**Hand-over after customer visit: portable pneumatic dot peen marker**

The customer sells marking equipment from a catalogue to engine rebuilders, frame shops and small steel fabricators. Their buyers put serial numbers on steel parts too heavy to bring to a bench machine. They want a hand-carried marking head, 400 a year, at about 600 USD in parts and labour.

**What it must do**
- Mark a field of 150 x 80 mm on a level steel face.
- Mark at 40 mm/s with dots no more than 0.25 mm apart, 0.2 mm deep in mild steel. Traverse at 100 mm/s.
- Stay put while marking, with nobody holding it.
- Mark a face up to 12 mm above, or 4 mm below, the surface it stands on.

**Carrying and storing**
- 9 kg at most, carried in one hand; the handle takes a 160 N pull.
- Fits a locker 400 wide, 300 deep and 300 mm high, control cable unplugged.
- Stands by itself with the power off, even tilted 10 degrees.
- People will lean on it: 100 N downward on whatever sticks out farthest at the side.

**Supplies**
- Shop air at 3 to 6 bar, wet and unoiled, through a G1/4 quick coupling. Small compressors: no more than 100 l/min of free air. The operator sets and reads the pressure at the head.
- The customer's own controller: 24 V DC, two stepper channels of up to 2 A a phase, switched low-side outputs, switch inputs, and a relay input that enables the motor drivers.

**Safety and surroundings**
- Start and stop on the head. Stop must cut air and motion even if the controller's program hangs, and must not let the head come loose.
- Grinding dust and oil mist.

## Design

**What the blows do to a 9 kg head**

A 14 mm piston has 154 mm² of area, so 6 bar pushes it down with 92 N and pushes the head up with the same. The head will weigh about 7.6 kg, or 75 N. It would lift at full pressure, so weight alone cannot hold it. The other loads are 160 N on the handle, 100 N on the outermost fitting, and little force along the slides.

Dots 0.25 mm apart at 40 mm/s mean 160 blows a second.

**Holding on to the work**

Clamps need an edge within reach, which a large frame may not offer. Switchable permanent magnets hold without power, but each needs a bored body, a rotor and a lever. I use two electromagnets as feet, 210 mm apart. Each is a 40 x 100 x 33 mm steel block with a coil round a centre pole. The pole has 880 mm²; at 1.2 T, or 0.57 N/mm², it pulls about 500 N on clean thick plate, still to be tested. Each coil takes 24²/50 = 11.5 W.

**Two slides under one plate**

An 8 mm aluminium base plate carries everything. Two size 12 rails hang under it, 100 mm apart, and carry a cross beam front to back. One size 15 rail under the beam carries the stylus from foot to foot. With the stylus at the end of its travel, 77 mm from the middle, the nearer Y block takes 92 x 127/100 = 117 N, against a rating of 3.72 kN.

A crossed belt could keep both motors on the frame, but it needs a longer belt and more pulleys. I let the X motor ride on the beam, at about 0.3 kg.

For the drive, a 2 mm lead screw would turn at 3,000 rpm at 100 mm/s, where a small stepper has little torque left. A 20-tooth pulley on a 2 mm pitch belt moves 40 mm a turn, so 150 rpm is enough. A sixteenth step is 0.0125 mm.

| Slide | Motor | Force at half torque | Needed |
|---|---|---|---|
| Y | 0.55 N m, 2 A | 275/6.37 = 43 N | about 12 N |
| X | 0.42 N m, 1.7 A | 210/6.37 = 33 N | less |

The need on Y is 1.5 kg x 2 m/s² = 3 N, plus an allowance for wipers and leads. No reducer is needed. There are no encoders, which serves the price; lost steps show only at the next homing.

**A pin that hammers by itself**

At 160 blows a second each cycle lasts 6 ms, too short for an ordinary solenoid valve to open and close. So the valve opens once for each stroke of a character, and the pin times itself. Air enters through a 1.3 mm jet. After 10.2 mm the piston uncovers a groove in the bore that leads to four vents; the pressure drops, and the pin flies on to the work at 11.3 mm. Rebound and a spring return it.

The jet sets the air use: at 6 bar a perfect 1.3 mm hole passes about 110 l/min, and with a discharge factor of 0.8 about 88.

Over a hole the pin would strike its end stop at full rate. The stroke is therefore 22 mm, and the nose has only one 1.5 mm vent, so that trapped air and the spring should turn the pin before it reaches the polyurethane cushion.

The piston has no seal, only 0.015 mm of clearance a side. That asks for a hardened, ground bore in 420 stainless steel and a hardened O1 piston. The brass nose enters the same ground bore, which centres the guide. The carbide point is a bought needle, brazed in.

**Feet that suit sunk and raised faces**

Each foot hangs on a 3 mm steel leg that slides in a grooved aluminium post. The slots let the head go 5 mm down or 15 mm up against an engraved scale. Two M6 screws a side clamp the leg, and a key reaches them through 8 mm holes in the cover.

**Keeping the weight over the feet**

The beam and its motor move 80 mm. I set the middle of the field 8 mm ahead of the head's origin, which brings the drives forward and keeps the weight over the feet when the beam is right back. The handle stands 5.5 mm right of centre, because the air unit on the right side draws the weight that way.

**Making 400 a year**

A moulded cover would need a tool; even at 12,000 USD that adds 30 USD a head in the first year. The price aim therefore settles on 1.2 mm steel, laser cut, folded, welded and powder coated. That asks for straight bends and corner reliefs. The legs, toe plates and motor plates are laser-cut 3 mm steel. The base plate and beam start as laser blanks, and the mill adds seats, pads and holes. Posts, carriage, clamps, stylus block and the bar behind the air hanger are milled from flat bar; idlers, barrel, nose and piston are turned. The coil bobbins are printed in nylon powder, which needs no tool.

Rails, motors, pulleys, belts, valve, handle and air unit are catalogue parts. The air unit is a filter regulator with a flush gauge and a lubricator, because the air is wet and unoiled.

**Leads, tubes and the stop**

One 19-way socket serves the head, and a junction board shares out the wires. The stop button's closed contact feeds the valve and the controller's driver relay, so pressing it, or breaking its lead, cuts both. The magnets are fed ahead of that contact, so the stop leaves them on. The valve's plug is of another series than the magnets' plugs, so it cannot be put on a feed that the stop leaves live.

The moving stretch of the air tube is 216 mm long and hangs to a swivelling elbow behind the stylus. The X motor's lead rolls in a loop above the base plate.

**Assembly and service**

The Y rails and drive go on the base plate first, then the beam. The beam's block screws lie partly above the X rail, so that rail follows them. Next come carriage, X drive, stylus, feet, the bar behind the air hanger, valve and board. The leads from the cover have enough slack to lift it 150 mm with the plugs in. The rear panel and air unit close the head. Each motor slides 3.5 mm forward to release its belt and 2.5 mm back to tension it. The nose unscrews on two flats to reach pin and spring.

**Check against the brief**

- Field 150 x 80 mm: met, with 2 mm more to each buffer.
- 100 mm/s traverse: met on force.
- Dot spacing: to be tested. I estimate 185 to 275 blows/s, or 0.22 to 0.15 mm at 40 mm/s, slowest at low pressure.
- Depth 0.2 mm: to be tested. It changes with the gap under the pin, so the legs must be set with care.
- Staying put: to be tested on thin, painted and oily plate.
- Raised 12, sunk 4 mm: met, with 15 and 5.
- Mass 9 kg: estimated at 7.6 kg, perhaps 8.1; to be weighed.
- Locker: met. 332 wide over the gauge, about 265 deep over the air tube, 264 high, or 279 with the legs fully out, against 400 x 300 x 300.
- Standing at 10 degrees: to be tested; estimated at 13.
- Handle, 160 N: the handle is rated at 20 kg; the cover under it is to be tested.
- 100 N on the gauge: met on these sums. Test this first. The hanger's screws pass through the cover into the base plate, but I estimate that the thin cover alone could yield at its corner relief from about 30 N. So a 10 mm aluminium bar under the base plate's edge backs the cover where the hanger's lower edge presses. The gauge's rim is 50 mm out from the cover and that edge only 17.5 mm below the screws, which puts 100 x 50/17.5 = 286 N on the bar. It acts 13.5 mm below the plate, and the bar's two M5 screws, 5 mm from its inner edge, hold it with 286 x 13.5/5/2 = 386 N each, where an M5 bears some thousands. The hanger itself bends at 5,000/54 = 93 N/mm² at its fold and about 2,900/25 = 116 beside the hole for the neck, against 235 for its steel. With the magnets off the head could also tip: a gauge on a stem would have its rim 90 mm outside the foot, where 100 N gives 9 N m. The flush gauge leaves 65 mm, or 6.5 N m, and the weight holds with at least 75 x 0.10 = 7.5 N m, wherever the stylus stands.
- Air: coupling, regulator and gauge are on the head. Use is estimated at 88 l/min against 100; this and marking at 3 bar are to be tested.
- Controller: met for 24 V and at most 2 A a phase. The head also needs three low-side outputs, two of them for 0.48 A, and three switch inputs; the customer must say whether the controller has them.
- Start and stop: both are on the head. Stop is met for air; motion also relies on the controller's relay, and the magnets on its outputs staying on, to be tested together. Still open: if a hung program holds the valve's output on, releasing the stop brings the air back. A relay that only the start button resets must be added; it isn't in the model yet.
- Dust and oil mist: to be tested. The slides have only their blocks' wipers, and the head is open below. If the slides wear or the optical home switches go blind, bellows and shielded switches must be added.
- 600 USD: not costed; parts and working hours must be priced before release. Folded sheet, catalogue drives and the absence of moulds serve it.

design.py (build123d, millimetres) builds the pieces and their assembly, and ends with product, the parts list, where each made piece names the folder of its shop programs. Its other words: bodies: what moves as one, the first standing still; joins: how the copies of a body hold; joints: a tree, each at 0 in the pose drawn; holds_by: the pair that keeps a setting, or hand, or load; flexible: thin and springy; stops: copies that meet at the end of a range; couples: gears, screws, belts and cables; springs: their two ends; cables: drawn only; order: each copy with the way it comes from, and how far; show: about six seconds of the product at work; slack: loose by nature, but captive; digs: goes into the ground; yearly: how many are made in a year; spec: the ratings, loads, sizes and flows of such a product; drives: what moves each axis; tools: tool points with their payload. Part 1 of 3:

FILE: design.py
"""Portable pneumatic dot peen marking head, 150 x 80 field, on two electromagnet feet."""
import math

from build123d import *


UP, DOWN, LEFT, RIGHT, FRONT, BACK = (0, 0, 1), (0, 0, -1), (-1, 0, 0), (1, 0, 0), (0, -1, 0), (0, 1, 0)
ON = (Align.CENTER, Align.CENTER, Align.MIN)
UNDER = (Align.CENTER, Align.CENTER, Align.MAX)
SIDES = (-1, 1)

# Threads and screws
PITCH = {3: 0.5, 4: 0.7, 5: 0.8, 6: 1}
CLEAR = {3: 3.4, 4: 4.5, 5: 5.5, 6: 6.6}
CAP_HEAD = {3: 5.5, 4: 7, 5: 8.5, 6: 10}
BUTTON_HEAD = {4: 7.6, 6: 10.5}
KEY = {3: 2.5, 4: 3, 5: 4, 6: 5}
M3_CBORE, M3_CSK, M3_PAN, MOTOR_CSK = 6, 6.7, 5.6, 6.9
G18, G18_PITCH, G14, G14_PITCH = 9.73, 0.907, 13.16, 1.337  # ISO 228 pipe threads
EDGE = 0.3  # broken edges and lead-ins
CUTTER_R, CORNER_R = 3.2, 1  # milled inside and outside corners

# Axes: the field, the run-on to the buffers, and where the stylus stands
FIELD_X, FIELD_Y, RUN_ON = 150, 80, 2
PIN_X, PIN_Y = -45, -22
END_X, END_Y = FIELD_X / 2 + RUN_ON, FIELD_Y / 2 + RUN_ON
FIELD_MID = -8  # the field, and with it the drives, lie forward, which keeps the weight over the feet
RAIL_BEHIND_PIN = 10
BEAM_Y, BEAM_MID = PIN_Y + RAIL_BEHIND_PIN, FIELD_MID + RAIL_BEHIND_PIN

# Cover and rear panel
COVER_W, COVER_T, BEND_R = 280, 1.2, 1.5
COVER_FRONT, COVER_CREASE, COVER_LOW, COVER_TOP, SLOPE = -84, 2, 97, 214, 20
COVER_BACK = 120
COVER_KNEE = COVER_TOP - (COVER_CREASE - COVER_FRONT) * math.tan(math.radians(SLOPE))
COVER_IN = COVER_W / 2 - COVER_T
SHEET_EDGE = 0.2  # cut edges, broken by brush on the flat blanks, which are too limp to tumble
SEAM, CORNER_RELIEF = 0.2, 3  # root gap and corner relief of the welded seams
PANEL_T, PANEL_EAR, PANEL_EAR_Z, PANEL_EAR_H = COVER_T, 24, 190, 24
ARCH_W, ARCH_H, ARCH_R = 190, 32, 10  # the hanging loops swing clear under the panel
PANEL_W = 2 * (COVER_IN - SEAM)
PANEL_SCREW_X = (-110, 0, 110)
EAR_SCREW_Y = COVER_BACK - 16
COVER_SCREW_Y = (-47, 100)
START_AT, STOP_AT, BUTTON_D = (120, 70), (80, 105), 16  # on top, by the handle: a flush start button and a latching mushroom

# Magnet feet, toes and legs
FOOT_X, FOOT_Y, FOOT_W, FOOT_L, FOOT_H = 105, 5, 40, 100, 33
FOOT_SCREW_Y, FOOT_TAP, LEAD_Y, LEAD_HOLE = 25, 13, 41, 7
POLE_W, POLE_L, POLE_R, CHANNEL, CHANNEL_H = 12, 74, 3, 8, 17
BOBBIN_T, BOBBIN_H, BOBBIN_PLAY, BOBBIN_WAY, WINDING_W = 1, 14.5, 0.3, 5, 5.5
LEG_IN, LEG_T, LEG_W, LEG_Y, LEG_TOP = 115, 3, 60, -5, 145
TOE_W, TOE_L = 29, 96
TOE_NOTCH, BUSH_D, BUSH_SEAT = 10, 9, 4  # open to the rear, so a magnet comes off with its bush, lead and plug
TAB_W, TAB_H = 20, 2.5  # the leg's tab in the toe's notch
LEG_Z = FOOT_H + LEG_T
# The head's height suits the surface that the feet stand on. For a sunk or raised face each leg slides in its post's groove, which keeps the head
# square within 0.3 degrees. Its two screws are reached through holes in the cover's side; eased half a turn, their spring washers still carry the head.
LEG_SCREW_Z, LEG_SCREW_Y, LEG_LOWER, LEG_RAISE, KEY_HOLE = 106, 10, 5, 15, 8
GUIDE_DEPTH, GUIDE_PLAY, NUT_BAR_L, NUT_BAR_W, NUT_BAR_T = 2.5, 0.2, 34, 12, 5
TICK_W, TICK_DEPTH, TICK_SHORT, TICK_LONG = 0.2, 0.3, 4, 8  # millimetre scale on the leg, read at the post's lower edge
POST_W, POST_L, POST_Z, POST_SCREW_Y, POST_TAP = 13, 68, COVER_LOW, 24, 12
POST_X = LEG_IN + LEG_T - GUIDE_DEPTH + POST_W / 2
POST_SCREW_X = GUIDE_DEPTH / 2

# Stylus, by heights above the work
TIP_Z = 11.3
STROKE = 22  # with no work under it the pin swings on air and spring, and turns short of the cushion
NEEDLE_D, NEEDLE_L, NEEDLE_SOCKET, TIP_R = 3, 55, 10, 0.2
NOSE_Z, NOSE_TIP_D, NOSE_ROOT_Z, NOSE_ROOT_D, COLLAR_Z, COLLAR_D, FLATS, FLATS_TOP = 18.5, 8.5, 36, 15, 40, 23, 20, 47.5
NOSE_VENT_Z, NOSE_VENT_D = 37.5, 1.5
NOSE_THREAD, NOSE_SPIGOT, GUIDE_D, STEM_ROOM, SEAT_D, SEAT_Z = 16, 7, 3.03, 7, 11.4, 45
REGISTER_D, REGISTER_TOP = 13.97, 12  # beyond its thread the nose enters the ground bore, which centres the guide within 0.015
BARREL_Z, BARREL_LOW_D, BARREL_D, TAPER_TOP, GROOVE_Z, GROOVE_D, VENT_Z, NECK_Z, NECK_D = 52, 28.5, 30.5, 64.5, 76, 24, 78, 80.5, 27.5
BARREL_THREAD, BARREL_SPIGOT, FINE, RELIEF_W, RELIEF_DEPTH = 22, 6, 1, 1.5, 0.7
BORE_D, BORE_TOP, BARREL_TAP, UNDERCUT_D = 14, 90.5, 8, 14.6
# The pin hammers by itself while the valve is open. Air from the jet drives the piston down until it uncovers a groove in the bore, which leads to the vents;
# the pressure collapses, and rebound and spring lift it for the next blow. It marks at 3 to 6 bar over any gap from 10.8 to 12.8: the higher the pressure
# and the nearer the work, the faster, up to about 275 blows a second. When the valve shuts, the spring lifts the pin right up.
JET_D, CHAMBER_D, CHAMBER_H, VENT_D, VENT_SPREAD = 1.3, 8, 1, 3, 25  # two vents to each side
EXHAUST_D, EXHAUST_TOP = 17, 80  # the groove opens all round the piston at once
PISTON_D, PISTON_H, STEM_D = 13.97, 3, 5
PISTON_Z = BORE_TOP - PISTON_H
STEM_Z = TIP_Z + NEEDLE_L - NEEDLE_SOCKET
CUSHION_H = 3  # a last stop, before the piston would reach the nose
CUSHION_Z = STEM_Z - STROKE - CUSHION_H
GUIDE_L = CUSHION_Z - NOSE_Z
# The spring's first surge lies above the fastest blow rate.
SPRING_D, SPRING_WIRE, SPRING_COILS, SPRING_FREE = 11, 1.1, 12, 45
SPRING_FITTED = PISTON_Z - SEAT_Z
ORING_CORD, GLAND_H, GLAND_OVER = 1.5, 1.2, 3.8  # face seals, squeezed 20 %
MOUNT_Z, MOUNT_W, MOUNT_H, MOUNT_HOLES = 91, 40, 15, 32
MOUNT_TAP, PLENUM_H, PORT_H, PORT_TAP, PORT_D, PILOT_D, PILOT_H, PILOT_PLAY = 7.5, 11.5, 7.5, 5.5, 2.5, 12, 2, 0.06
ELBOW_TURN, PORT_SEAL_T, PORT_SEAL_FREE = 50, 0.5, 0.6  # the elbow swings with its tube as the carriage moves

# Profile rails: length, width, height, hole pitch, holes, height over the block, block width, block length, steel length, block holes, thread depth
Y_RAIL = dict(long=140, w=12, h=8, pitch=25, holes=6, high=13, block_w=27, block_l=45.4, steel_l=32.4, grid=20, deep=3.5)
X_RAIL = dict(long=220, w=15, h=10, pitch=40, holes=6, high=16, block_w=32, block_l=58.8, steel_l=43.4, grid=25, deep=4)
RAIL_SINK, SEAT_DEPTH, SEAT_PLAY, Y_RAIL_X = 4.5, 1, 0.1, 50

# The stack from the stylus up to the base plate
CARRIAGE_T, PLATE_T, PAD_H, MOTOR_PLATE_T = 7, 8, 3, 3
CARRIAGE_Z = MOUNT_Z + MOUNT_H
BEAM_Z = CARRIAGE_Z + CARRIAGE_T + X_RAIL["high"] - SEAT_DEPTH
BASE_Z = BEAM_Z + PLATE_T + PAD_H + Y_RAIL["high"] - SEAT_DEPTH
BASE_TOP, BASE_MID = BASE_Z + PLATE_T, BASE_Z + PLATE_T / 2
POST_H = BASE_Z + SEAT_DEPTH - POST_Z

# Belt drives: 2 mm pitch, 10 wide, 40 mm a turn
MOTOR_W, MOTOR_HOLES, MOTOR_PILOT, SHAFT_D, SHAFT_L, SHAFT_FLAT = 42.3, 31, 22, 5, 24, 4.5  # NEMA 17
X_MOTOR_L, Y_MOTOR_L, MOTOR_CAP, MOTOR_PLUG, MOTOR_PLUG_Z = 40, 48, 8, 8, 4.5
MOTOR_PLATE_L, MOTOR_PLATE_W, MOTOR_SLOTS = 42, 66, (24, 55)
SLACK, TAKE_UP = 3.5, 2.5  # the motor slides forward to let the belt over the idler's flange (which takes 2.5), and back to tension it
MOTOR_SLIDE, SLIDE_MID = SLACK + TAKE_UP, (SLACK - TAKE_UP) / 2
BELT_PITCH, BELT_W, BELT_BACK, BELT_LAND, BELT_TOOTH, BELT_DROP = 2, 10, 0.38, 0.25, 0.7, 7.5
TEETH, PULLEY_D, PULLEY_HUB, PULLEY_FACE, FLANGE_T, PULLEY_SLOT = 20, 16, 7, 11, 1, 20
PULLEY_R = TEETH * BELT_PITCH / (2 * math.pi)
IDLER_D, IDLER_FLANGE, IDLER_BORE, IDLER_LIP, IDLER_LIP_T, IDLER_GAP = 19, 22, 15.99, 14, 1.5, 1
SPACER_D, SPACER_BORE, SPACER_H = 8, 5.2, IDLER_GAP + IDLER_LIP_T
IDLER_H = PULLEY_FACE + 2 * FLANGE_T
IDLER_R = IDLER_D / 2 + BELT_TOOTH + BELT_LAND
BEARING_D, BEARING_BORE, BEARING_W = 16, 5, 5  # 625-ZZ
X_SPAN, X_TEETH, Y_SPAN, Y_TEETH = 191.5, 218, 158.5, 185
X_PULLEY, Y_PULLEY = (89, 34), (0, 90)  # on the beam, on the base
X_IDLER = (X_PULLEY[0] - X_SPAN, X_PULLEY[1] + IDLER_R - PULLEY_R)
Y_IDLER = (Y_PULLEY[0] + IDLER_R - PULLEY_R, Y_PULLEY[1] - Y_SPAN)
CLAMP_L, CLAMP_H, CLAMP_T, CLAMP_HOLES, CLAMP_HEEL, CLAMP_GAP, CLAMP_JAW, CLAMP_GROOVE = 16, 19, 5, 8, 6, 2.5, 0.5, 1.5
CLAMP_GAP_DEPTH = 1.5
CLAMP_FOOT, CLAMP_DROP, BACKING_T, SIDE_TAP = 3, 18, 3, 6  # screws above the foot, and below the plate that carries the drive
ANCHOR = PULLEY_R + BELT_BACK + BACKING_T  # from the pulley's axis to the face that carries the clamp
X_CLAMP, Y_CLAMP = -6, 26

# Home switches and buffers
FLAG_L, FLAG_H, FLAG_T, FLAG_HOLES = 16, 13, 1, 8
FORK_W, FORK_T, FORK_H, FORK_GAP, FORK_FLOOR, FORK_L, FORK_HOLES, FORK_EAR, FORK_LEAD = 13.4, 6.4, 13, 5, 6, 26, 19, 3, 10  # the hole passes the lead's plug
BUFFER_D, BUFFER_H, STOP_D = 12, 18, 8  # rubber over a steel sleeve, which its screw clamps

# Carriage and cross beam, from the X rail's middle
CARRIAGE_FRONT, CARRIAGE_BACK, CARRIAGE_CBORE = -RAIL_BEHIND_PIN - MOUNT_W / 2, X_PULLEY[1] - ANCHOR, 4.2
BEAM_L, BEAM_W, PAD_L, BEAM_CBORE = 220, 30, 28, 4.1
TONGUE_W, TONGUE_END = 18, 35
MOTOR_EAR_X, IDLER_EAR_X, IDLER_EAR_END, FORK_EAR_END, BUFFER_EAR_END = 67, -94, 46, -39, -28
X_FORK = (FIELD_X / 2 + FLAG_L / 2, CARRIAGE_FRONT - FLAG_T / 2)
Y_FORK = (-ANCHOR - TONGUE_W - FLAG_T / 2, BEAM_MID - FIELD_Y / 2 + Y_CLAMP - FLAG_L / 2)
X_BUFFERS = [(s * (END_X + MOUNT_W / 2 + BUFFER_D / 2), -22) for s in SIDES]
Y_BUFFERS = [(-ANCHOR - TONGUE_W / 2, BEAM_MID + y) for y in (-END_Y - BEAM_W / 2 - BUFFER_D / 2, END_Y + TONGUE_END + BUFFER_D / 2)]
CLIP_REACH, CLIP_T, CLIP_W, CLIP_BORE, LEAD_CLIP_BORE = 6.5, 1.2, 8, 4, 3
BEAM_CLIP, ARM_TIP, ARM_W, ARM_END = (25, 10), 17, 10, 48  # an arm on the motor's ear carries the home switch's lead over the belt, clear of the key for the Y clamp
STANDOFF_AT, STANDOFF_H = (X_PULLEY[0] - CLIP_REACH, -10), 35  # holds the motor's lead in line with its plug

# Base plate and what stands on it
BASE_TAPER, BASE_TAPER_L = 1, 25  # play where the welded corners fix the cover's width; further back its sides spring
BASE_FRONT, BASE_BACK, EDGE_TAP = -80, COVER_BACK - PANEL_T, 8
WINDOW_X, WINDOW_W, WINDOW_R, WINDOW_FRONT, WINDOW_BACK = 88.5, 51, 6, -56, 103
NOTCH_X, NOTCH_W, NOTCH_DEPTH = -46, 20, 14  # open way for the leads from below
NOTCH_CLIP = (NOTCH_X + CLIP_REACH / 2, BASE_BACK - NOTCH_DEPTH)
GROMMET_HOLE, GROMMET_BORE, TOP_GROMMET_HOLE, TOP_GROMMET_BORE, GROMMET_LIP = 12, 8, 10, 6.5, 1.5  # a magnet's plug passes the larger one
LEAD_GROMMET, AIR_GROMMET = (-123, 42), (55, 100)
BASE_GROMMETS = [LEAD_GROMMET, AIR_GROMMET]
TOP_GROMMET = (-53, 66)
VALVE_AT, VALVE_L, VALVE_W, VALVE_H, VALVE_PORTS, VALVE_HOLES = (-2, 29), 44, 27, 18, 8, (17.5, 9)
VALVE_SCREWS = [(VALVE_AT[0] + VALVE_HOLES[1], VALVE_AT[1] + s * VALVE_HOLES[0]) for s in SIDES]
TOP_CLIP, UNDER_CLIPS = (41, 2), [(x, BASE_BACK - 10) for x in (X_PULLEY[0], -15)]
EARTH = (-97, -70)
BOARD_AT, BOARD_L, BOARD_W, BOARD_T, BOARD_HOLES, BOARD_HOLE, BOARD_LIFT = (-99, 84), 70, 56, 1.6, (62, 48), 3.2, 5
BOARD_SCREWS = [(BOARD_AT[0] + i * BOARD_HOLES[0] / 2, BOARD_AT[1] + j * BOARD_HOLES[1] / 2) for i in SIDES for j in SIDES]
BOARD_TOP = BASE_TOP + BOARD_LIFT + BOARD_T
XH = dict(name="XH", pitch=2.5, ends=4.9, w=5.75, h=7, mated=9.8)  # JST headers: pitch, length beyond the pins, width, height, height with the plug home
PH = dict(name="PH", pitch=2, ends=3.9, w=4.5, h=6, mated=8)
HEADERS = {  # series, ways, and place on the board; the valve has another series than the magnets, so its plug can't mate with a magnet's header, which the stop leaves live
    "motors in": (XH, 8, -12, 21), "signals in": (XH, 10, -14, 6), "Y motor": (XH, 4, 24, 10), "X motor": (XH, 4, 24, -2), "X home": (XH, 3, 19, 21), "Y home": (XH, 3, 19, -21),
    "valve": (PH, 2, 6, -21), "left magnet": (XH, 2, -6, -21), "right magnet": (XH, 2, 6.5, 21),
    "button": (PH, 4, 6, -4)}  # start and stop; its plug can't mate with a motor's header

# Handle, over the centre of mass, which the air unit draws to the right
HANDLE_X, HANDLE_Y, PIVOT_H, HANDLE_D = 5.5, 20, 9, 18
GRIP_OUT = [(56, 0), (56, 3), (36, 38)]  # from the pivot: the outer edge, the seam of the ribbed inlay, the inner edge
GRIP_SEAM = [(52.5, 0), (34, 33)]
GRIP_IN = [(48, -4), (29.5, 22.5)]
GRIP_CROWN, GRIP_HUB, RIBS, RIB_PITCH, RIB_H, PIVOT_D = 40.5, 5, 29, 2, 0.9, 4
BRACKET_IN, BRACKET_TOP, BRACKET_OUT, BRACKET_H, BRACKET_TOE, BRACKET_D = 58.5, 67.5, 80, 14.5, 2, 26
HANDLE_SCREWS, BRACKET_FLOOR = (134, 13), 5.8
STRIP_L, STRIP_W, STRIP_T = 150, 26, 5
STRIP_CLIPS = [(s * 45, -3.5) for s in SIDES]  # for the buttons' lead

# Control connector
SOCKET_AT, SOCKET_W, SOCKET_T, SOCKET_HOLES, SOCKET_D, SOCKET_BACK = (-97.5, 19.5), 26, 2, 20, 16, 11
RING_D, RING_Z, RING_H, SADDLE_Z, SLEEVE_D, CABLE_D = 23, 8, 17, 31, 12, 10
SLEEVE_END, SLEEVE_WAY = (-10, 11, 64), (-0.4, 0.6, 0.8)

# Air unit: filter regulator, with the lubricator behind it
AIR_X, AIR_Y, AIR_Z, AIR_W, AIR_H, AIR_PITCH = 167, 62, 112.5, 40, 28, 42
BOWL_TOP, BOWL_D, BOWL_LOW_D, BOWL_H, BONNET_H, AIR_NECK, KNOB_D, KNOB_TOP = -22, 31, 27, 46.5, 20, 30, 28, 55
OIL_BOWL_H, BOWL_RIBS, BOWL_RIB_H = 40, 8, 12
SPINDLE_D, DOME_THREAD = 6, 12
GAUGE_D, GAUGE_SUNK, GAUGE_H = 27, 7, 10  # sunk into the regulator, so that a load on its rim can't tip the head
HANGER_T, HANGER_R, HANGER_W, HANGER_END, HANGER_HOLES, HANGER_OVER = 2.5, 2.5, 52, 22, 40, 7
HANGER_Z, HANGER_HOLE, HANGER_CORNER = AIR_Z + BONNET_H, AIR_NECK + 0.5, 3
HANGER_BAR_W, HANGER_BAR_H, HANGER_BAR_HOLES = 10, 17, 24  # backs the cover where the hanger's lower edge presses
TUBE_D, FITTING_H = 6, 19
ELBOW_D, ELBOW_REACH, ELBOW_HEX_H, VALVE_ELBOW_H, STYLUS_ELBOW_H, SWIVEL_D, SWIVEL_TOP = 12.8, 21, 4, 14, 13, 6, 8


def at(point, up=UP, x=None):
    """A place whose z points along up."""
    return Location(Plane(origin=point, x_dir=x or (RIGHT if not up[0] else BACK), z_dir=up))


def grid(a, b, x=0, y=0):
    return [(x + i * a / 2, y + j * b / 2) for i in SIDES for j in SIDES]


def rail_holes(rail):
    return [(k - (rail["holes"] - 1) / 2) * rail["pitch"] for k in range(rail["holes"])]


def turned(*outline):
    """A body of revolution about z from (radius, height) corners."""
    with BuildPart() as body:
        with BuildSketch(Plane.XZ):
            Polygon(*outline, align=None)
        revolve(axis=Axis.Z)
    return body.part


def blind_tap(d, deep):
    """A tapped hole downward from z = 0, drilled three pitches deeper."""
    core, floor = (d - PITCH[d]) / 2, -deep - 3 * PITCH[d]
    return turned((0, 0), (0, floor), (core, floor), (core, -deep), (d / 2, -deep), (d / 2, 0))


def ring(outer, inner, high):
    with BuildPart() as part:
        Cylinder(outer / 2, high, align=ON)
        Hole(inner / 2)
    return part.part


# ---------------------------------------------------------------- Cover

def cut_edges(sheet):
    """The edges of a folded sheet's outline and holes, on both of its faces."""
    def square(edge):
        a, b = (face.normal_at(edge @ 0.5) for face in sheet.faces() if edge in face.edges())
        return a.get_angle(b) > 45

    return sheet.edges().filter_by(lambda edge: edge.length > 10).filter_by(square)


def slope_z(y, inset=0):
    """Height of the sloping strip at y, inset below its outer face."""
    return COVER_TOP - (COVER_CREASE - y) * math.tan(math.radians(SLOPE)) - inset / math.cos(math.radians(SLOPE))


SIDE_START = COVER_CREASE + (BEND_R + COVER_T) * math.tan(math.radians(SLOPE / 2))
SIDE_TOP = COVER_TOP - BEND_R - COVER_T
SIDE_INSET = COVER_T + SEAM
SIDE_OUTLINE = [(COVER_BACK, SIDE_TOP), (COVER_CREASE - (slope_z(COVER_CREASE, SIDE_INSET) - SIDE_TOP) / math.tan(math.radians(SLOPE)), SIDE_TOP),
                (COVER_FRONT + SIDE_INSET + 1, slope_z(COVER_FRONT + SIDE_INSET + 1, SIDE_INSET)), (COVER_FRONT + SIDE_INSET, slope_z(COVER_FRONT + SIDE_INSET, SIDE_INSET) - 1),
                (COVER_FRONT + SIDE_INSET, COVER_LOW), (COVER_BACK, COVER_LOW)]
TOP_HOLES = [(*SOCKET_AT, SOCKET_D + 0.5), (*TOP_GROMMET, TOP_GROMMET_HOLE), *[(x, y, CLEAR[3]) for x, y in grid(SOCKET_HOLES, SOCKET_HOLES, *SOCKET_AT)],
             *[(x, y, CLEAR[5]) for x, y in grid(*HANDLE_SCREWS, HANDLE_X, HANDLE_Y)], *[(*p, BUTTON_D + 0.2) for p in (START_AT, STOP_AT)]]
COVER_SCREWS = [*[(y, BASE_MID) for y in COVER_SCREW_Y], (EAR_SCREW_Y, PANEL_EAR_Z)]
HANGER_SCREWS = [(AIR_Y + s * HANGER_HOLES / 2, BASE_MID) for s in SIDES]
HANGER_BAR_SCREWS = [(COVER_IN - HANGER_BAR_W / 2, AIR_Y + s * HANGER_BAR_HOLES / 2) for s in SIDES]
LEG_SCREWS = [(LEG_Y + s * LEG_SCREW_Y, LEG_SCREW_Z) for s in SIDES]


def make_cover():
    """One blank: top, slope and front in a strip, the sides folded down from the top; the seams are welded and ground."""
    flat = COVER_W / 2 - BEND_R - COVER_T
    with BuildPart() as cover:
        with BuildSketch(Plane.YZ) as strip:
            for t, mode in ((0, Mode.ADD), (COVER_T, Mode.SUBTRACT)):
                with BuildSketch(mode=mode) as skin:
                    knee = (COVER_FRONT + t, slope_z(COVER_FRONT + t, t))
                    crease = (COVER_CREASE + t * math.tan(math.radians(SLOPE / 2)), COVER_TOP - t)
                    Polygon((COVER_BACK, COVER_LOW), (COVER_BACK, COVER_TOP - t), crease, knee, (COVER_FRONT + t, COVER_LOW), align=None)
                    fillet(skin.vertices().filter_by(lambda v: v.X < COVER_BACK and v.Y > COVER_LOW), BEND_R + COVER_T - t)
        extrude(amount=COVER_W / 2, both=True)
        with Locations(*[(s * COVER_W / 2, COVER_CREASE - CORNER_RELIEF, SIDE_TOP - 1) for s in SIDES]):
            Box(2 * (BEND_R + COVER_T), COVER_BACK + CORNER_RELIEF, 10, align=(Align.CENTER, Align.MIN, Align.MIN), mode=Mode.SUBTRACT)
        for s in SIDES:
            with BuildSketch(Plane.XZ.offset(-SIDE_START)):
                with Locations((s * flat, SIDE_TOP)):
                    Circle(BEND_R + COVER_T)
                    Circle(BEND_R, mode=Mode.SUBTRACT)
                    Rectangle(5, 5, align=(Align.MIN if s > 0 else Align.MAX, Align.MIN), mode=Mode.INTERSECT)
            extrude(amount=SIDE_START - COVER_BACK)
            with BuildSketch(Plane.YZ.offset(s * COVER_IN)):
                Polygon(*SIDE_OUTLINE, align=None)
                with Locations(*COVER_SCREWS, *(HANGER_SCREWS if s > 0 else [])):
                    Circle(CLEAR[4] / 2, mode=Mode.SUBTRACT)
                with Locations(*LEG_SCREWS):
                    Circle(KEY_HOLE / 2, mode=Mode.SUBTRACT)
            extrude(amount=COVER_T, dir=(s, 0, 0))
        for x, y, d in TOP_HOLES:
            with Locations((x, y, COVER_TOP)):
                Hole(d / 2, 2 * COVER_T)
        edges = cut_edges(cover.part)
        roots = edges.filter_by(GeomType.LINE).filter_by(lambda e: math.isclose(abs(e.center().X), COVER_IN) and e.center().Y < 0)  # the welds fill these
        chamfer(edges - roots, SHEET_EDGE)
    return cover.part


PANEL_TOP = COVER_TOP - COVER_T - SEAM
PANEL_FLAT = COVER_IN - BEND_R - PANEL_T
PANEL_CORNER, PANEL_RELIEF, CLINCH_HOLE = 2, 2, 5.4
PANEL_HOLES = [(x, BASE_MID, CLEAR[4]) for x in PANEL_SCREW_X]


def make_rear_panel():
    """Outer face on y = 0; two ears with clinch nuts hold the cover's sides."""
    with BuildPart() as panel:
        with BuildSketch(Plane.XZ) as face:
            with Locations((0, COVER_LOW)):
                Rectangle(PANEL_W, PANEL_TOP - COVER_LOW, align=(Align.CENTER, Align.MIN))
                RectangleRounded(ARCH_W, 2 * ARCH_H, ARCH_R, mode=Mode.SUBTRACT)
            fillet(face.vertices().group_by(Axis.Y)[0] + face.vertices().group_by(Axis.Y)[-1], PANEL_CORNER)
            for s in SIDES:
                with Locations((s * COVER_IN, PANEL_EAR_Z)):
                    Rectangle(2 * (COVER_IN - PANEL_FLAT), PANEL_EAR_H, mode=Mode.SUBTRACT)
                    with GridLocations(0, PANEL_EAR_H + PANEL_RELIEF, 1, 2):
                        Rectangle(2 * (COVER_IN - PANEL_FLAT + PANEL_RELIEF), PANEL_RELIEF, mode=Mode.SUBTRACT)
            for x, z, d in PANEL_HOLES:
                with Locations((x, z)):
                    Circle(d / 2, mode=Mode.SUBTRACT)
        extrude(amount=PANEL_T)
        for s in SIDES:
            with BuildSketch(Plane.XY.offset(PANEL_EAR_Z)):
                with Locations((s * PANEL_FLAT, -BEND_R - PANEL_T)):
                    Circle(BEND_R + PANEL_T)
                    Circle(BEND_R, mode=Mode.SUBTRACT)
                    Rectangle(5, 5, align=(Align.MIN if s > 0 else Align.MAX, Align.MIN), mode=Mode.INTERSECT)
                with Locations((s * (COVER_IN - PANEL_T / 2), -PANEL_EAR)):
                    Rectangle(PANEL_T, PANEL_EAR - BEND_R - PANEL_T, align=(Align.CENTER, Align.MIN))
            extrude(amount=PANEL_EAR_H / 2, both=True)
        with Locations(at((0, EAR_SCREW_Y - COVER_BACK, PANEL_EAR_Z), RIGHT)):
            Cylinder(CLINCH_HOLE / 2, COVER_W, mode=Mode.SUBTRACT)
        chamfer(cut_edges(panel.part).filter_by(GeomType.LINE), SHEET_EDGE)  # the outline only: clinch nuts need sharp holes
    return panel.part


def make_backing_strip():
    with BuildPart() as strip:
        with BuildSketch():
            RectangleRounded(STRIP_L, STRIP_W, 3)
            with Locations(*grid(*HANDLE_SCREWS)):
                Circle(5 / 2, mode=Mode.SUBTRACT)
            with Locations(*STRIP_CLIPS):
                Circle(3 / 2, mode=Mode.SUBTRACT)
        extrude(amount=STRIP_T)
    return strip.part


HANGER_BACK, HANGER_TOP = COVER_W / 2 - AIR_X, BASE_MID + HANGER_OVER - HANGER_Z


def make_air_hanger():
    """Angle that carries the air unit by its neck."""
    root = HANGER_BACK + HANGER_R + HANGER_T
    with BuildPart() as hanger:
        with BuildSketch() as shelf:
            with Locations((root, 0)):
                Rectangle(HANGER_END - root, HANGER_W, align=(Align.MIN, Align.CENTER))
            fillet(shelf.vertices().group_by(Axis.X)[-1], HANGER_END)
            Circle(HANGER_HOLE / 2, mode=Mode.SUBTRACT)
        extrude(amount=HANGER_T)
        with BuildSketch(Plane.XZ):
            with Locations((root, HANGER_R + HANGER_T)):
                Circle(HANGER_R + HANGER_T)
                Circle(HANGER_R, mode=Mode.SUBTRACT)
                Rectangle(5, 5, align=(Align.MAX, Align.MAX), mode=Mode.INTERSECT)
        extrude(amount=HANGER_W / 2, both=True)
        with BuildSketch(Plane.YZ.offset(HANGER_BACK)) as back:
            with Locations((0, HANGER_TOP)):
                Rectangle(HANGER_W, HANGER_TOP - HANGER_R - HANGER_T, align=(Align.CENTER, Align.MAX))
            fillet(back.vertices().group_by(Axis.Y)[-1], HANGER_CORNER)
            with Locations(*[(y - AIR_Y, z - HANGER_Z) for y, z in HANGER_SCREWS]):
                Circle(CLEAR[4] / 2, mode=Mode.SUBTRACT)
        extrude(amount=HANGER_T)
    return hanger.part


def make_hanger_bar():
    """Top on z = 0, under the base plate's edge."""
    with BuildPart() as bar:
        Box(HANGER_BAR_W, HANGER_W, HANGER_BAR_H, align=UNDER)
        chamfer(bar.edges().group_by(Axis.Z)[0], EDGE)
        with GridLocations(0, HANGER_BAR_HOLES, 1, 2):
            Hole(CLEAR[5] / 2)
    return bar.part


# ---------------------------------------------------------------- Feet and legs

def channel_outline(offset):
    """Width, length and corner radius at offset from the centre pole."""
    return POLE_W + 2 * offset, POLE_L + 2 * offset, POLE_R + offset


def coil_band(inner, outer, low, high):
    with BuildPart() as band:
        with BuildSketch(Plane.XY.offset(low)):
            RectangleRounded(*channel_outline(outer))
            RectangleRounded(*channel_outline(inner), mode=Mode.SUBTRACT)
        extrude(amount=high - low)
    return band.part


def make_magnet_body():
    with BuildPart() as body:
        Box(FOOT_W, FOOT_L, FOOT_H, align=ON)
        chamfer(body.edges().filter_by(Axis.Z, reverse=True), EDGE)
        add(coil_band(0, CHANNEL, 0, CHANNEL_H), mode=Mode.SUBTRACT)
        with Locations(*[(0, s * FOOT_SCREW_Y, FOOT_H) for s in SIDES]):
            add(blind_tap(6, FOOT_TAP), mode=Mode.SUBTRACT)
        with Locations((0, LEAD_Y, FOOT_H)):
            Hole(LEAD_HOLE / 2)
    return body.part


BOBBIN_Z = CHANNEL_H - BOBBIN_H
BOBBIN_RIM = CHANNEL - BOBBIN_PLAY


def make_bobbin():
    with BuildPart() as bobbin:
        add(coil_band(BOBBIN_PLAY, BOBBIN_RIM, 0, BOBBIN_H))
        add(coil_band(BOBBIN_PLAY + BOBBIN_T, CHANNEL, BOBBIN_T, BOBBIN_H - BOBBIN_T), mode=Mode.SUBTRACT)
        with Locations((0, LEAD_Y - BOBBIN_WAY / 2, BOBBIN_H)):  # way out for the lead
            Box(BOBBIN_WAY, CHANNEL, BOBBIN_T, align=(Align.CENTER, Align.MIN, Align.MAX), mode=Mode.SUBTRACT)
    return bobbin.part


def make_winding():
    return coil_band(BOBBIN_PLAY + BOBBIN_T, BOBBIN_PLAY + BOBBIN_T + WINDING_W, BOBBIN_T, BOBBIN_H - BOBBIN_T)


def make_potting():
    # The resin also fills the gaps round the coil and grips the lead; only its cap is drawn
    return coil_band(0, CHANNEL, 0.3, BOBBIN_Z)


LEG_H = LEG_TOP - LEG_Z
LEG_SLOTS = [(s * LEG_SCREW_Y, LEG_SCREW_Z - LEG_Z + (LEG_RAISE - LEG_LOWER) / 2) for s in SIDES]
TICKS = [(POST_Z - LEG_Z + k, TICK_SHORT if k % 5 else TICK_LONG) for k in range(-LEG_LOWER, LEG_RAISE + 1)]
TOE_EDGE = LEG_IN + LEG_T - FOOT_X


def make_leg():
    with BuildPart() as leg:
        with BuildSketch() as blank:
            Rectangle(LEG_W, LEG_H, align=(Align.CENTER, Align.MIN))
            fillet(blank.vertices().group_by(Axis.Y)[-1], 3)
            Rectangle(TAB_W, TAB_H, align=(Align.CENTER, Align.MAX))
            with Locations(*LEG_SLOTS):
                SlotCenterToCenter(LEG_LOWER + LEG_RAISE, CLEAR[6], rotation=90, mode=Mode.SUBTRACT)
        extrude(amount=LEG_T)
        with BuildSketch(Plane.XY.offset(LEG_T)):
            for y, long in TICKS:
                with Locations((0, y)):
                    Rectangle(long, TICK_W)
        extrude(amount=-TICK_DEPTH, mode=Mode.SUBTRACT)
    return leg.part


def make_toe_plate():
    """Origin over the magnet's middle; the left one is the right one turned over."""
    with BuildPart() as toe:
        with BuildSketch() as blank:
            with Locations((TOE_EDGE - TOE_W / 2, 0)):
                RectangleRounded(TOE_W, TOE_L, 1)
            with Locations((TOE_EDGE, LEG_Y - FOOT_Y)):
                Rectangle(2 * LEG_T, TAB_W + SEAM, mode=Mode.SUBTRACT)
            with Locations(*[(0, s * FOOT_SCREW_Y) for s in SIDES]):
                Circle(CLEAR[6] / 2, mode=Mode.SUBTRACT)
            with Locations((0, TOE_L / 2)):
                SlotCenterToCenter(TOE_L - 2 * LEAD_Y, TOE_NOTCH, rotation=90, mode=Mode.SUBTRACT)
        extrude(amount=LEG_T)
    return toe.part


def make_leg_post():
    """The leg's groove faces -x."""
    with BuildPart() as post:
        Box(POST_W, POST_L, POST_H, align=ON)
        chamfer(post.edges().group_by(Axis.Z)[-1], EDGE)
        with Locations((-POST_W / 2, 0, 0)):
            Box(2 * GUIDE_DEPTH, LEG_W + GUIDE_PLAY, POST_H, align=ON, mode=Mode.SUBTRACT)
        with Locations(*[(POST_SCREW_X, s * POST_SCREW_Y, POST_H) for s in SIDES]):
            add(blind_tap(5, POST_TAP), mode=Mode.SUBTRACT)
        with Locations(*[at((0, s * LEG_SCREW_Y, LEG_SCREW_Z - POST_Z), RIGHT) for s in SIDES]):
            Cylinder(CLEAR[6] / 2, POST_W, mode=Mode.SUBTRACT)
    return post.part


def make_nut_bar():
    with BuildPart() as bar:
        with BuildSketch():
            RectangleRounded(NUT_BAR_L, NUT_BAR_W, 2)
            with GridLocations(2 * LEG_SCREW_Y, 0, 2, 1):
                Circle(6 / 2, mode=Mode.SUBTRACT)
        extrude(amount=NUT_BAR_T)
    return bar.part


# ---------------------------------------------------------------- Base plate, beam and carriage

BASE_SEATS = [*[(s * Y_RAIL_X, BEAM_MID, Y_RAIL["w"] + SEAT_PLAY, Y_RAIL["long"] + 8) for s in SIDES], *[(s * POST_X, LEG_Y, POST_W + SEAT_PLAY, POST_L + 8) for s in SIDES]]
BASE_WINDOWS = [(WINDOW_X, (WINDOW_FRONT + WINDOW_BACK) / 2, WINDOW_W, WINDOW_BACK - WINDOW_FRONT), (Y_PULLEY[0], Y_PULLEY[1] - SLIDE_MID, PULLEY_SLOT, PULLEY_SLOT + MOTOR_SLIDE)]
Y_RAIL_SCREWS = [(s * Y_RAIL_X, BEAM_MID + y) for s in SIDES for y in rail_holes(Y_RAIL)]
Y_FORK_SCREWS = [(Y_FORK[0], Y_FORK[1] + s * FORK_HOLES / 2) for s in SIDES]
Y_MOTOR_SCREWS = grid(*MOTOR_SLOTS[::-1], *Y_PULLEY)
POST_SCREWS = [(i * (POST_X + POST_SCREW_X), LEG_Y + j * POST_SCREW_Y) for i in SIDES for j in SIDES]
BASE_TAPS = {3: Y_RAIL_SCREWS + Y_FORK_SCREWS + VALVE_SCREWS + BOARD_SCREWS + [TOP_CLIP] + UNDER_CLIPS, 4: Y_MOTOR_SCREWS + [EARTH], 5: Y_BUFFERS + [Y_IDLER] + HANGER_BAR_SCREWS}
BASE_HOLES = {CLEAR[5]: POST_SCREWS, FORK_LEAD: [Y_FORK], GROMMET_HOLE: BASE_GROMMETS}
BASE_EDGE_TAPS = [*[((s * COVER_IN, y, PLATE_T / 2), (s, 0, 0)) for s in SIDES for y in COVER_SCREW_Y], *[((COVER_IN, y, PLATE_T / 2), RIGHT) for y, _ in HANGER_SCREWS],
                  *[((x, BASE_BACK, PLATE_T / 2), BACK) for x in PANEL_SCREW_X]]
NOTCH_TAP = ((*NOTCH_CLIP, PLATE_T / 2), BACK)


def make_base_plate():
    side = [(COVER_IN - BASE_TAPER, BASE_FRONT), (COVER_IN, BASE_FRONT + BASE_TAPER_L), (COVER_IN, BASE_BACK)]
    with BuildPart() as base:
        with BuildSketch() as plan:
            Polygon(*side, *[(-x, y) for x, y in reversed(side)], align=None)
            fillet(plan.vertices().group_by(Axis.Y)[0] + plan.vertices().group_by(Axis.Y)[-1], 3)
            with Locations((NOTCH_X, BASE_BACK)):
                RectangleRounded(NOTCH_W, 2 * NOTCH_DEPTH, 2, mode=Mode.SUBTRACT)
            for x, y, w, long in BASE_WINDOWS:
                with Locations((x, y)):
                    RectangleRounded(w, long, WINDOW_R, mode=Mode.SUBTRACT)
            for d, places in (*BASE_TAPS.items(), *BASE_HOLES.items()):
                with Locations(*places):
                    Circle(d / 2, mode=Mode.SUBTRACT)
        extrude(amount=PLATE_T)
        with BuildSketch():  # seats that locate the rails and the posts
            for x, y, w, long in BASE_SEATS:
                with Locations((x, y)):
                    RectangleRounded(w, long, CUTTER_R)
        extrude(amount=SEAT_DEPTH, mode=Mode.SUBTRACT)
        with Locations(*[at(*place) for place in BASE_EDGE_TAPS]):
            add(blind_tap(4, EDGE_TAP), mode=Mode.SUBTRACT)
        with Locations(at(*NOTCH_TAP)):
            add(blind_tap(3, SIDE_TAP), mode=Mode.SUBTRACT)
    return base.part


BEAM_OUTLINE = [  # x, y, corner radius
    (-BEAM_L / 2, BUFFER_EAR_END, 2), (IDLER_EAR_X, BUFFER_EAR_END, 2), (IDLER_EAR_X, -BEAM_W / 2, CUTTER_R), (MOTOR_EAR_X, -BEAM_W / 2, CUTTER_R), (MOTOR_EAR_X, FORK_EAR_END, 2),
    (BEAM_L / 2, FORK_EAR_END, 2), (BEAM_L / 2, X_PULLEY[1] + MOTOR_PLATE_W / 2, 2), (MOTOR_EAR_X, X_PULLEY[1] + MOTOR_PLATE_W / 2, 2),
    (MOTOR_EAR_X, ARM_END, 3), (ARM_TIP, ARM_END, 1), (ARM_TIP, ARM_END - ARM_W, 1), (MOTOR_EAR_X, ARM_END - ARM_W, 3), (MOTOR_EAR_X, BEAM_W / 2, CUTTER_R),
    (-ANCHOR, BEAM_W / 2, 3), (-ANCHOR, TONGUE_END, 1), (-ANCHOR - TONGUE_W, TONGUE_END, 1), (-ANCHOR - TONGUE_W, BEAM_W / 2, 3),
    (IDLER_EAR_X, BEAM_W / 2, CUTTER_R), (IDLER_EAR_X, IDLER_EAR_END, 2), (-BEAM_L / 2, IDLER_EAR_END, 2)]
BEAM_WINDOW = (X_PULLEY[0] - SLIDE_MID, X_PULLEY[1], PULLEY_SLOT + MOTOR_SLIDE, PULLEY_SLOT)
Y_BLOCK_SCREWS = [p for s in SIDES for p in grid(Y_RAIL["grid"], Y_RAIL["grid"], s * Y_RAIL_X)]
X_FORK_SCREWS = [(X_FORK[0] + s * FORK_HOLES / 2, X_FORK[1]) for s in SIDES]
X_MOTOR_SCREWS = grid(*MOTOR_SLOTS, *X_PULLEY)
BEAM_TAPS = {3: [(x, 0) for x in rail_holes(X_RAIL)] + X_FORK_SCREWS + [BEAM_CLIP, STANDOFF_AT], 4: X_MOTOR_SCREWS, 5: X_BUFFERS + [X_IDLER]}
BEAM_SIDE_TAPS = [((x, Y_CLAMP + s * holes / 2, BASE_Z - CLAMP_DROP - BEAM_Z), way) for x, holes, way in ((-ANCHOR, CLAMP_HOLES, RIGHT), (-ANCHOR - TONGUE_W, FLAG_HOLES, LEFT)) for s in SIDES]
ARM_TAP = ((BEAM_CLIP[0], ARM_END, PLATE_T / 2), BACK)


def make_cross_beam():
    with BuildPart() as beam:
        with BuildSketch() as plan:
            Polygon(*[corner[:2] for corner in BEAM_OUTLINE], align=None)
            for x, y, r in BEAM_OUTLINE:
                fillet(plan.vertices().sort_by_distance((x, y, 0))[0], r)
            with Locations(BEAM_WINDOW[:2]):
                RectangleRounded(*BEAM_WINDOW[2:], WINDOW_R, mode=Mode.SUBTRACT)
            with Locations(X_FORK):
                Circle(FORK_LEAD / 2, mode=Mode.SUBTRACT)
        extrude(amount=PLATE_T)
        with Locations(*[(s * Y_RAIL_X, 0, PLATE_T) for s in SIDES]):  # pads for the Y blocks
            Box(PAD_L, BEAM_W, PAD_H, align=ON)
        Box(BEAM_L, X_RAIL["w"] + SEAT_PLAY, SEAT_DEPTH, align=ON, mode=Mode.SUBTRACT)  # seat of the X rail
        for d, places in BEAM_TAPS.items():
            with Locations(*places):
                Hole(d / 2)
        with Locations(*[at((x, y, 0), DOWN) for x, y in Y_BLOCK_SCREWS]):
            CounterBoreHole(CLEAR[3] / 2, M3_CBORE / 2, BEAM_CBORE)
        with Locations(*[at(*place) for place in (*BEAM_SIDE_TAPS, ARM_TAP)]):
            add(blind_tap(3, SIDE_TAP), mode=Mode.SUBTRACT)
    return beam.part


X_BLOCK_SCREWS = grid(X_RAIL["grid"], X_RAIL["grid"])
STYLUS_SCREWS = grid(MOUNT_HOLES, MOUNT_HOLES, 0, -RAIL_BEHIND_PIN)
CARRIAGE_SIDE_TAPS = [((x + s * holes / 2, y, BEAM_Z - CLAMP_DROP - CARRIAGE_Z), way) for x, y, holes, way in ((X_CLAMP, CARRIAGE_BACK, CLAMP_HOLES, BACK), (0, CARRIAGE_FRONT, FLAG_HOLES, FRONT)) for s in SIDES]


def make_carriage():
    with BuildPart() as carriage:
        with BuildSketch():
            with Locations((0, (CARRIAGE_FRONT + CARRIAGE_BACK) / 2)):
                RectangleRounded(MOUNT_W, CARRIAGE_BACK - CARRIAGE_FRONT, CORNER_R)
            with Locations(*STYLUS_SCREWS):
                Circle(4 / 2, mode=Mode.SUBTRACT)
            with Locations((0, -RAIL_BEHIND_PIN)):
                Circle(PILOT_D / 2, mode=Mode.SUBTRACT)
        extrude(amount=CARRIAGE_T)
        with Locations(*[at((x, y, 0), DOWN) for x, y in X_BLOCK_SCREWS]):
            CounterBoreHole(CLEAR[3] / 2, M3_CBORE / 2, CARRIAGE_CBORE)
        with Locations(*[at(*place) for place in CARRIAGE_SIDE_TAPS]):
            add(blind_tap(3, SIDE_TAP), mode=Mode.SUBTRACT)
    return carriage.part


# ---------------------------------------------------------------- Drives

def make_motor_plate():
    """Motor on top, belt toward +x; drawn back in its slots, it tensions the belt."""
    with BuildPart() as plate:
        with BuildSketch():
            RectangleRounded(MOTOR_PLATE_L, MOTOR_PLATE_W, 3)
            Circle(MOTOR_PILOT / 2 + 0.1, mode=Mode.SUBTRACT)
            with Locations(*grid(*MOTOR_SLOTS, -SLIDE_MID)):
                SlotCenterToCenter(MOTOR_SLIDE, CLEAR[4], mode=Mode.SUBTRACT)
        extrude(amount=MOTOR_PLATE_T)
        with Locations(*[at((x, y, 0), DOWN) for x, y in grid(MOTOR_HOLES, MOTOR_HOLES)]):
            CounterSinkHole(CLEAR[3] / 2, MOTOR_CSK / 2, counter_sink_angle=90)
    return plate.part


def make_idler():
    """It hangs on its bearings by the lip at the top, captive under its plate."""
    with BuildPart() as idler:
        Cylinder(IDLER_D / 2, IDLER_H, align=ON)
        with Locations((0, 0, 0), (0, 0, IDLER_H - FLANGE_T)):
            Cylinder(IDLER_FLANGE / 2, FLANGE_T, align=ON)
        with Locations(at((0, 0, 0), DOWN)):
            CounterBoreHole(IDLER_LIP / 2, IDLER_BORE / 2, IDLER_H - IDLER_LIP_T)
        chamfer(idler.faces().sort_by(Axis.Z)[0].inner_wires()[0].edges(), EDGE)
    return idler.part


def make_idler_spacer():
    return ring(SPACER_D, SPACER_BORE, SPACER_H)


CLAMP_GROOVES = [(k + 0.5) * BELT_PITCH - CLAMP_L / 2 for k in range(CLAMP_L // BELT_PITCH)]

def make_belt_clamp():
    """Screws on y = 0. The heel seats on the backing plate, and the toothed jaw squeezes the belt by 0.13."""
    jaw = CLAMP_HEEL - CLAMP_FOOT
    with BuildPart() as clamp:
        with Locations((0, -CLAMP_FOOT, 0)):
            Box(CLAMP_L, CLAMP_H, CLAMP_T, align=(Align.CENTER, Align.MIN, Align.MAX))
        with Locations((0, jaw, 0)):
            Box(CLAMP_L, CLAMP_H, CLAMP_JAW, align=(Align.CENTER, Align.MIN, Align.MAX), mode=Mode.SUBTRACT)
            Box(CLAMP_L, CLAMP_GAP, CLAMP_GAP_DEPTH, align=(Align.CENTER, Align.MIN, Align.MAX), mode=Mode.SUBTRACT)
        with Locations(*[at((x, jaw + CLAMP_GAP / 2, -CLAMP_JAW), BACK) for x in CLAMP_GROOVES]):
            Cylinder(CLAMP_GROOVE / 2, CLAMP_H, align=ON, mode=Mode.SUBTRACT)
        with GridLocations(CLAMP_HOLES, 0, 2, 1):
            Hole(CLEAR[3] / 2)
    return clamp.part


def tag(long, high, thick, holes):
    """A small plate on two M3 screws, which lie on y = 0."""
    with BuildPart() as plate:
        with BuildSketch():
            with Locations((0, high / 2 - CLAMP_FOOT)):
                RectangleRounded(long, high, 1)
            with GridLocations(holes, 0, 2, 1):
                Circle(CLEAR[3] / 2, mode=Mode.SUBTRACT)
        extrude(amount=thick)
    return plate.part


def make_clamp_backing():
    return tag(CLAMP_L, CLAMP_H, BACKING_T, CLAMP_HOLES)


def make_home_flag():
    return tag(FLAG_L, FLAG_H, FLAG_T, FLAG_HOLES)


# ---------------------------------------------------------------- Stylus

def spigot(d, long):
    """Outline of a fine male thread that rises from z = 0, with its relief and lead-in."""
    r = d / 2
    return [(r - RELIEF_DEPTH, 0), (r - RELIEF_DEPTH, RELIEF_W), (r, RELIEF_W), (r, long - RELIEF_DEPTH), (r - RELIEF_DEPTH, long)]


def make_stylus_block():
    with BuildPart() as block:
        with BuildSketch():
            RectangleRounded(MOUNT_W, MOUNT_W, CORNER_R)
            with Locations(*grid(MOUNT_HOLES, MOUNT_HOLES)):
                Circle(CLEAR[4] / 2, mode=Mode.SUBTRACT)
        extrude(amount=MOUNT_H)
        with Locations((0, 0, MOUNT_H)):
            Cylinder((PILOT_D - PILOT_PLAY) / 2, PILOT_H, align=ON)
        chamfer(block.edges().group_by(Axis.Z)[-1], EDGE)
        for d, deep in ((BARREL_THREAD + GLAND_OVER, GLAND_H), (BARREL_THREAD, MOUNT_TAP), (BARREL_THREAD - FINE, PLENUM_H)):
            Cylinder(d / 2, deep, align=ON, mode=Mode.SUBTRACT)
        with Locations(at((0, MOUNT_W / 2, PORT_H), BACK)):  # M5 air port
            add(blind_tap(5, PORT_TAP), mode=Mode.SUBTRACT)
            Cylinder(PORT_D / 2, MOUNT_W / 2, align=UNDER, mode=Mode.SUBTRACT)
    return block.part


BARREL_H = MOUNT_Z - BARREL_Z
GROOVE_FLOOR = [(GROOVE_D / 2, VENT_Z - BARREL_Z + s * RELIEF_W / 2) for s in SIDES]
BARREL_OUT = [(BARREL_LOW_D / 2 - EDGE, 0), (BARREL_LOW_D / 2, EDGE), (BARREL_D / 2, TAPER_TOP - BARREL_Z), (BARREL_D / 2, GROOVE_Z - BARREL_Z), *GROOVE_FLOOR,
              (NECK_D / 2, NECK_Z - BARREL_Z), (NECK_D / 2, BARREL_H), *[(r, BARREL_H + z) for r, z in spigot(BARREL_THREAD, BARREL_SPIGOT)]]
BARREL_CORE, BORE_LEAD = BARREL_TAP + FINE, (NOSE_THREAD - FINE - BORE_D) / 2
VENT_WAYS = [(i * math.cos(math.radians(VENT_SPREAD)), j * math.sin(math.radians(VENT_SPREAD)), 0) for i in SIDES for j in SIDES]


def make_barrel():
    with BuildPart() as barrel:
        add(turned((0, 0), *BARREL_OUT, (0, BARREL_H + BARREL_SPIGOT)))
        for d, deep in ((NOSE_THREAD + GLAND_OVER, GLAND_H), (NOSE_THREAD, BARREL_TAP), (NOSE_THREAD - FINE, BARREL_CORE), (BORE_D, BORE_TOP - BARREL_Z)):
            Cylinder(d / 2, deep, align=ON, mode=Mode.SUBTRACT)
        with Locations((0, 0, BARREL_CORE)):  # lead-in for piston and register
            Cone(BORE_D / 2 + BORE_LEAD, BORE_D / 2, BORE_LEAD, align=ON, mode=Mode.SUBTRACT)
        with Locations((0, 0, BORE_TOP - BARREL_Z)):  # run-out for the grinding wheel, and the air chamber
            Cylinder(UNDERCUT_D / 2, RELIEF_W, align=UNDER, mode=Mode.SUBTRACT)
            Cylinder(CHAMBER_D / 2, CHAMBER_H, align=ON, mode=Mode.SUBTRACT)
        with Locations((0, 0, EXHAUST_TOP - BARREL_Z)):
            Cylinder(EXHAUST_D / 2, RELIEF_W, align=UNDER, mode=Mode.SUBTRACT)
        Hole(JET_D / 2)
        with Locations(*[at((0, 0, VENT_Z - BARREL_Z), way, UP) for way in VENT_WAYS]):
            Cylinder(VENT_D / 2, BARREL_D, align=ON, mode=Mode.SUBTRACT)
    return barrel.part


NOSE_H = BARREL_Z - NOSE_Z
REGISTER_Z = NOSE_H + NOSE_SPIGOT - RELIEF_DEPTH + (NOSE_THREAD - REGISTER_D) / 2
NOSE_OUT = [(NOSE_TIP_D / 2 - EDGE, 0), (NOSE_TIP_D / 2, EDGE), (NOSE_ROOT_D / 2, NOSE_ROOT_Z - NOSE_Z), (NOSE_ROOT_D / 2, COLLAR_Z - NOSE_Z), (COLLAR_D / 2 - EDGE, COLLAR_Z - NOSE_Z),
            (COLLAR_D / 2, COLLAR_Z - NOSE_Z + EDGE), (COLLAR_D / 2, NOSE_H), *[(r, NOSE_H + z) for r, z in spigot(NOSE_THREAD, NOSE_SPIGOT)[:-1]],
            (REGISTER_D / 2, REGISTER_Z), (REGISTER_D / 2, NOSE_H + REGISTER_TOP - EDGE), (REGISTER_D / 2 - EDGE, NOSE_H + REGISTER_TOP)]


def make_nose():
    top = NOSE_H + REGISTER_TOP
    with BuildPart() as nose:
        add(turned((0, 0), *NOSE_OUT, (0, top)))
        with Locations((0, 0, top)):
            CounterBoreHole(STEM_ROOM / 2, SEAT_D / 2, top - (SEAT_Z - NOSE_Z), top - GUIDE_L)
        Hole(GUIDE_D / 2)
        with Locations(*[(0, s * (FLATS + COLLAR_D) / 2, FLATS_TOP - NOSE_Z) for s in SIDES]):
            Box(COLLAR_D, COLLAR_D, FLATS_TOP - COLLAR_Z, align=UNDER, mode=Mode.SUBTRACT)
        with Locations(at((0, 0, NOSE_VENT_Z - NOSE_Z), FRONT)):  # one small vent, so the air under the piston brakes a pin that misses the work
            Cylinder(NOSE_VENT_D / 2, COLLAR_D, align=ON, mode=Mode.SUBTRACT)
    return nose.part


STEM_L, STEM_FILLET, BRAZE_GAP = PISTON_Z - STEM_Z, 1, 0.1


def make_piston():
    with BuildPart() as piston:
        Cylinder(PISTON_D / 2, PISTON_H, align=ON)
        Cylinder(STEM_D / 2, STEM_L, align=UNDER)
        chamfer(piston.edges().filter_by(GeomType.CIRCLE).filter_by(lambda e: e.radius > STEM_D or e.center().Z < -1), EDGE)
        fillet(piston.edges().filter_by(GeomType.CIRCLE).filter_by_position(Axis.Z, 0, 0).sort_by(SortBy.RADIUS)[0], STEM_FILLET)
        with Locations((0, 0, -STEM_L)):
            Cylinder((NEEDLE_D + BRAZE_GAP) / 2, NEEDLE_SOCKET, align=ON, mode=Mode.SUBTRACT)
    return piston.part


def make_return_spring():
    return ring(SPRING_D, SPRING_D - 2 * SPRING_WIRE, SPRING_FITTED)


def make_junction_board():
    with BuildPart() as board:
        with BuildSketch():
            Rectangle(BOARD_L, BOARD_W)
            with Locations(*grid(*BOARD_HOLES)):
                Circle(BOARD_HOLE / 2, mode=Mode.SUBTRACT)
        extrude(amount=BOARD_T)
    return board.part


# ---------------------------------------------------------------- Bought: fasteners

def screw(d, long, head, high, key, crown=0):
    """A hexagon socket screw; crown is the radius of a button head's flat top."""
    with BuildPart() as part:
        Cylinder(d / 2, long, align=UNDER)
        chamfer(part.edges().group_by(Axis.Z)[0], min(0.12 * d, 0.6))
        with BuildSketch(Plane.XZ):
            with BuildLine():
                if crown:
                    Polyline((crown, high), (0, high), (0, 0), (head / 2, 0), (head / 2, 0.15 * high))
                    RadiusArc((head / 2, 0.15 * high), (crown, high), -0.6 * head)
                else:
                    Polyline((0, 0), (head / 2, 0), (head / 2, high - 0.1 * d), (head / 2 - 0.1 * d, high), (0, high), close=True)
            make_face()
        revolve(axis=Axis.Z)
        with BuildSketch(Plane.XY.offset(high)):
            RegularPolygon(key / 2, 6, major_radius=False)
        extrude(amount=-0.55 * high, mode=Mode.SUBTRACT)
    return part.part


def make_cap_screw(d, long):
    return screw(d, long, CAP_HEAD[d], d, KEY[d])


def make_button_screw(d, long):
    return screw(d, long, BUTTON_HEAD[d], 0.55 * d, KEY[d - 1], 0.4 * d)


def make_idler_screw():
    return screw(5, 20, CAP_HEAD[5], 3.5, 3)


def make_motor_screw():
    with BuildPart() as part:
        add(turned((0, 0), (0, -6), (1.2, -6), (1.5, -5.7), (1.5, -1.85), (M3_CSK / 2, 0)))
        with BuildSketch():
            RegularPolygon(1, 6, major_radius=False)
        extrude(amount=-1.3, mode=Mode.SUBTRACT)
    return part.part


def make_socket_screw():
    with BuildPart() as part:
        Cylinder(M3_PAN / 2, 2.4, align=ON)
        fillet(part.edges().group_by(Axis.Z)[-1], 1.3)
        Cylinder(3 / 2, 8, align=UNDER)
        with Locations((0, 0, 2.4)):
            Box(3, 0.7, 1.4, align=UNDER, mode=Mode.SUBTRACT)
            Box(0.7, 3, 1.4, align=UNDER, mode=Mode.SUBTRACT)
    return part.part


def make_set_screw():
    with BuildPart() as part:
        Cylinder(3 / 2, 5, align=UNDER)
        chamfer(part.edges().group_by(Axis.Z)[0], 0.35)
        with BuildSketch():
            RegularPolygon(0.75, 6, major_radius=False)
        extrude(amount=-2, mode=Mode.SUBTRACT)
    return part.part


def make_nut(d, flats, high):
    with BuildPart() as nut:
        with BuildSketch():
            RegularPolygon(flats / 2, 6, major_radius=False)
            Circle(d / 2, mode=Mode.SUBTRACT)
        extrude(amount=high)
    return nut.part


def make_clinch_nut():
    return turned((2, -0.9), (CLINCH_HOLE / 2, -0.9), (CLINCH_HOLE / 2, 0), (3.95, 0), (3.95, 2), (2, 2))


WASHER_T, LOCK_WASHER_T, TERMINAL_T, TOOTHED_T = 0.8, 1.6, 0.8, 0.5


def make_washer():
    return ring(9, 4.3, WASHER_T)


def make_lock_washer():
    with BuildPart() as washer:
        add(ring(11.8, 6.1, LOCK_WASHER_T))
        Box(0.6, 8, 4, align=(Align.CENTER, Align.MIN, Align.CENTER), mode=Mode.SUBTRACT)
    return washer.part


def make_toothed_washer():
    with BuildPart() as washer:
        add(ring(8, 4.3, TOOTHED_T))
        with PolarLocations(4, 9):
            Box(2, 0.8, 2, mode=Mode.SUBTRACT)
    return washer.part


def make_o_ring(bore):
    with BuildPart() as seal:
        Torus((bore + ORING_CORD) / 2, ORING_CORD / 2)
    return seal.part


def make_grommet(hole, bore, panel):
    r, neck, lip = bore / 2, hole / 2, hole / 2 + GROMMET_LIP
    with BuildPart() as grommet:
        add(turned((r, -GROMMET_LIP), (lip, -GROMMET_LIP), (lip, 0), (neck, 0), (neck, panel), (lip, panel), (lip, panel + GROMMET_LIP), (r, panel + GROMMET_LIP)))
        fillet(grommet.edges().group_by(Axis.Z)[0] + grommet.edges().group_by(Axis.Z)[-1], 0.8)
    return grommet.part


def make_lead_bush():
    with BuildPart() as bush:
        Cylinder(BUSH_D / 2, LEG_T, align=ON)
        Cylinder(LEAD_HOLE / 2 + 0.1, BUSH_SEAT, align=UNDER)
        Hole(4.2 / 2)
    return bush.part
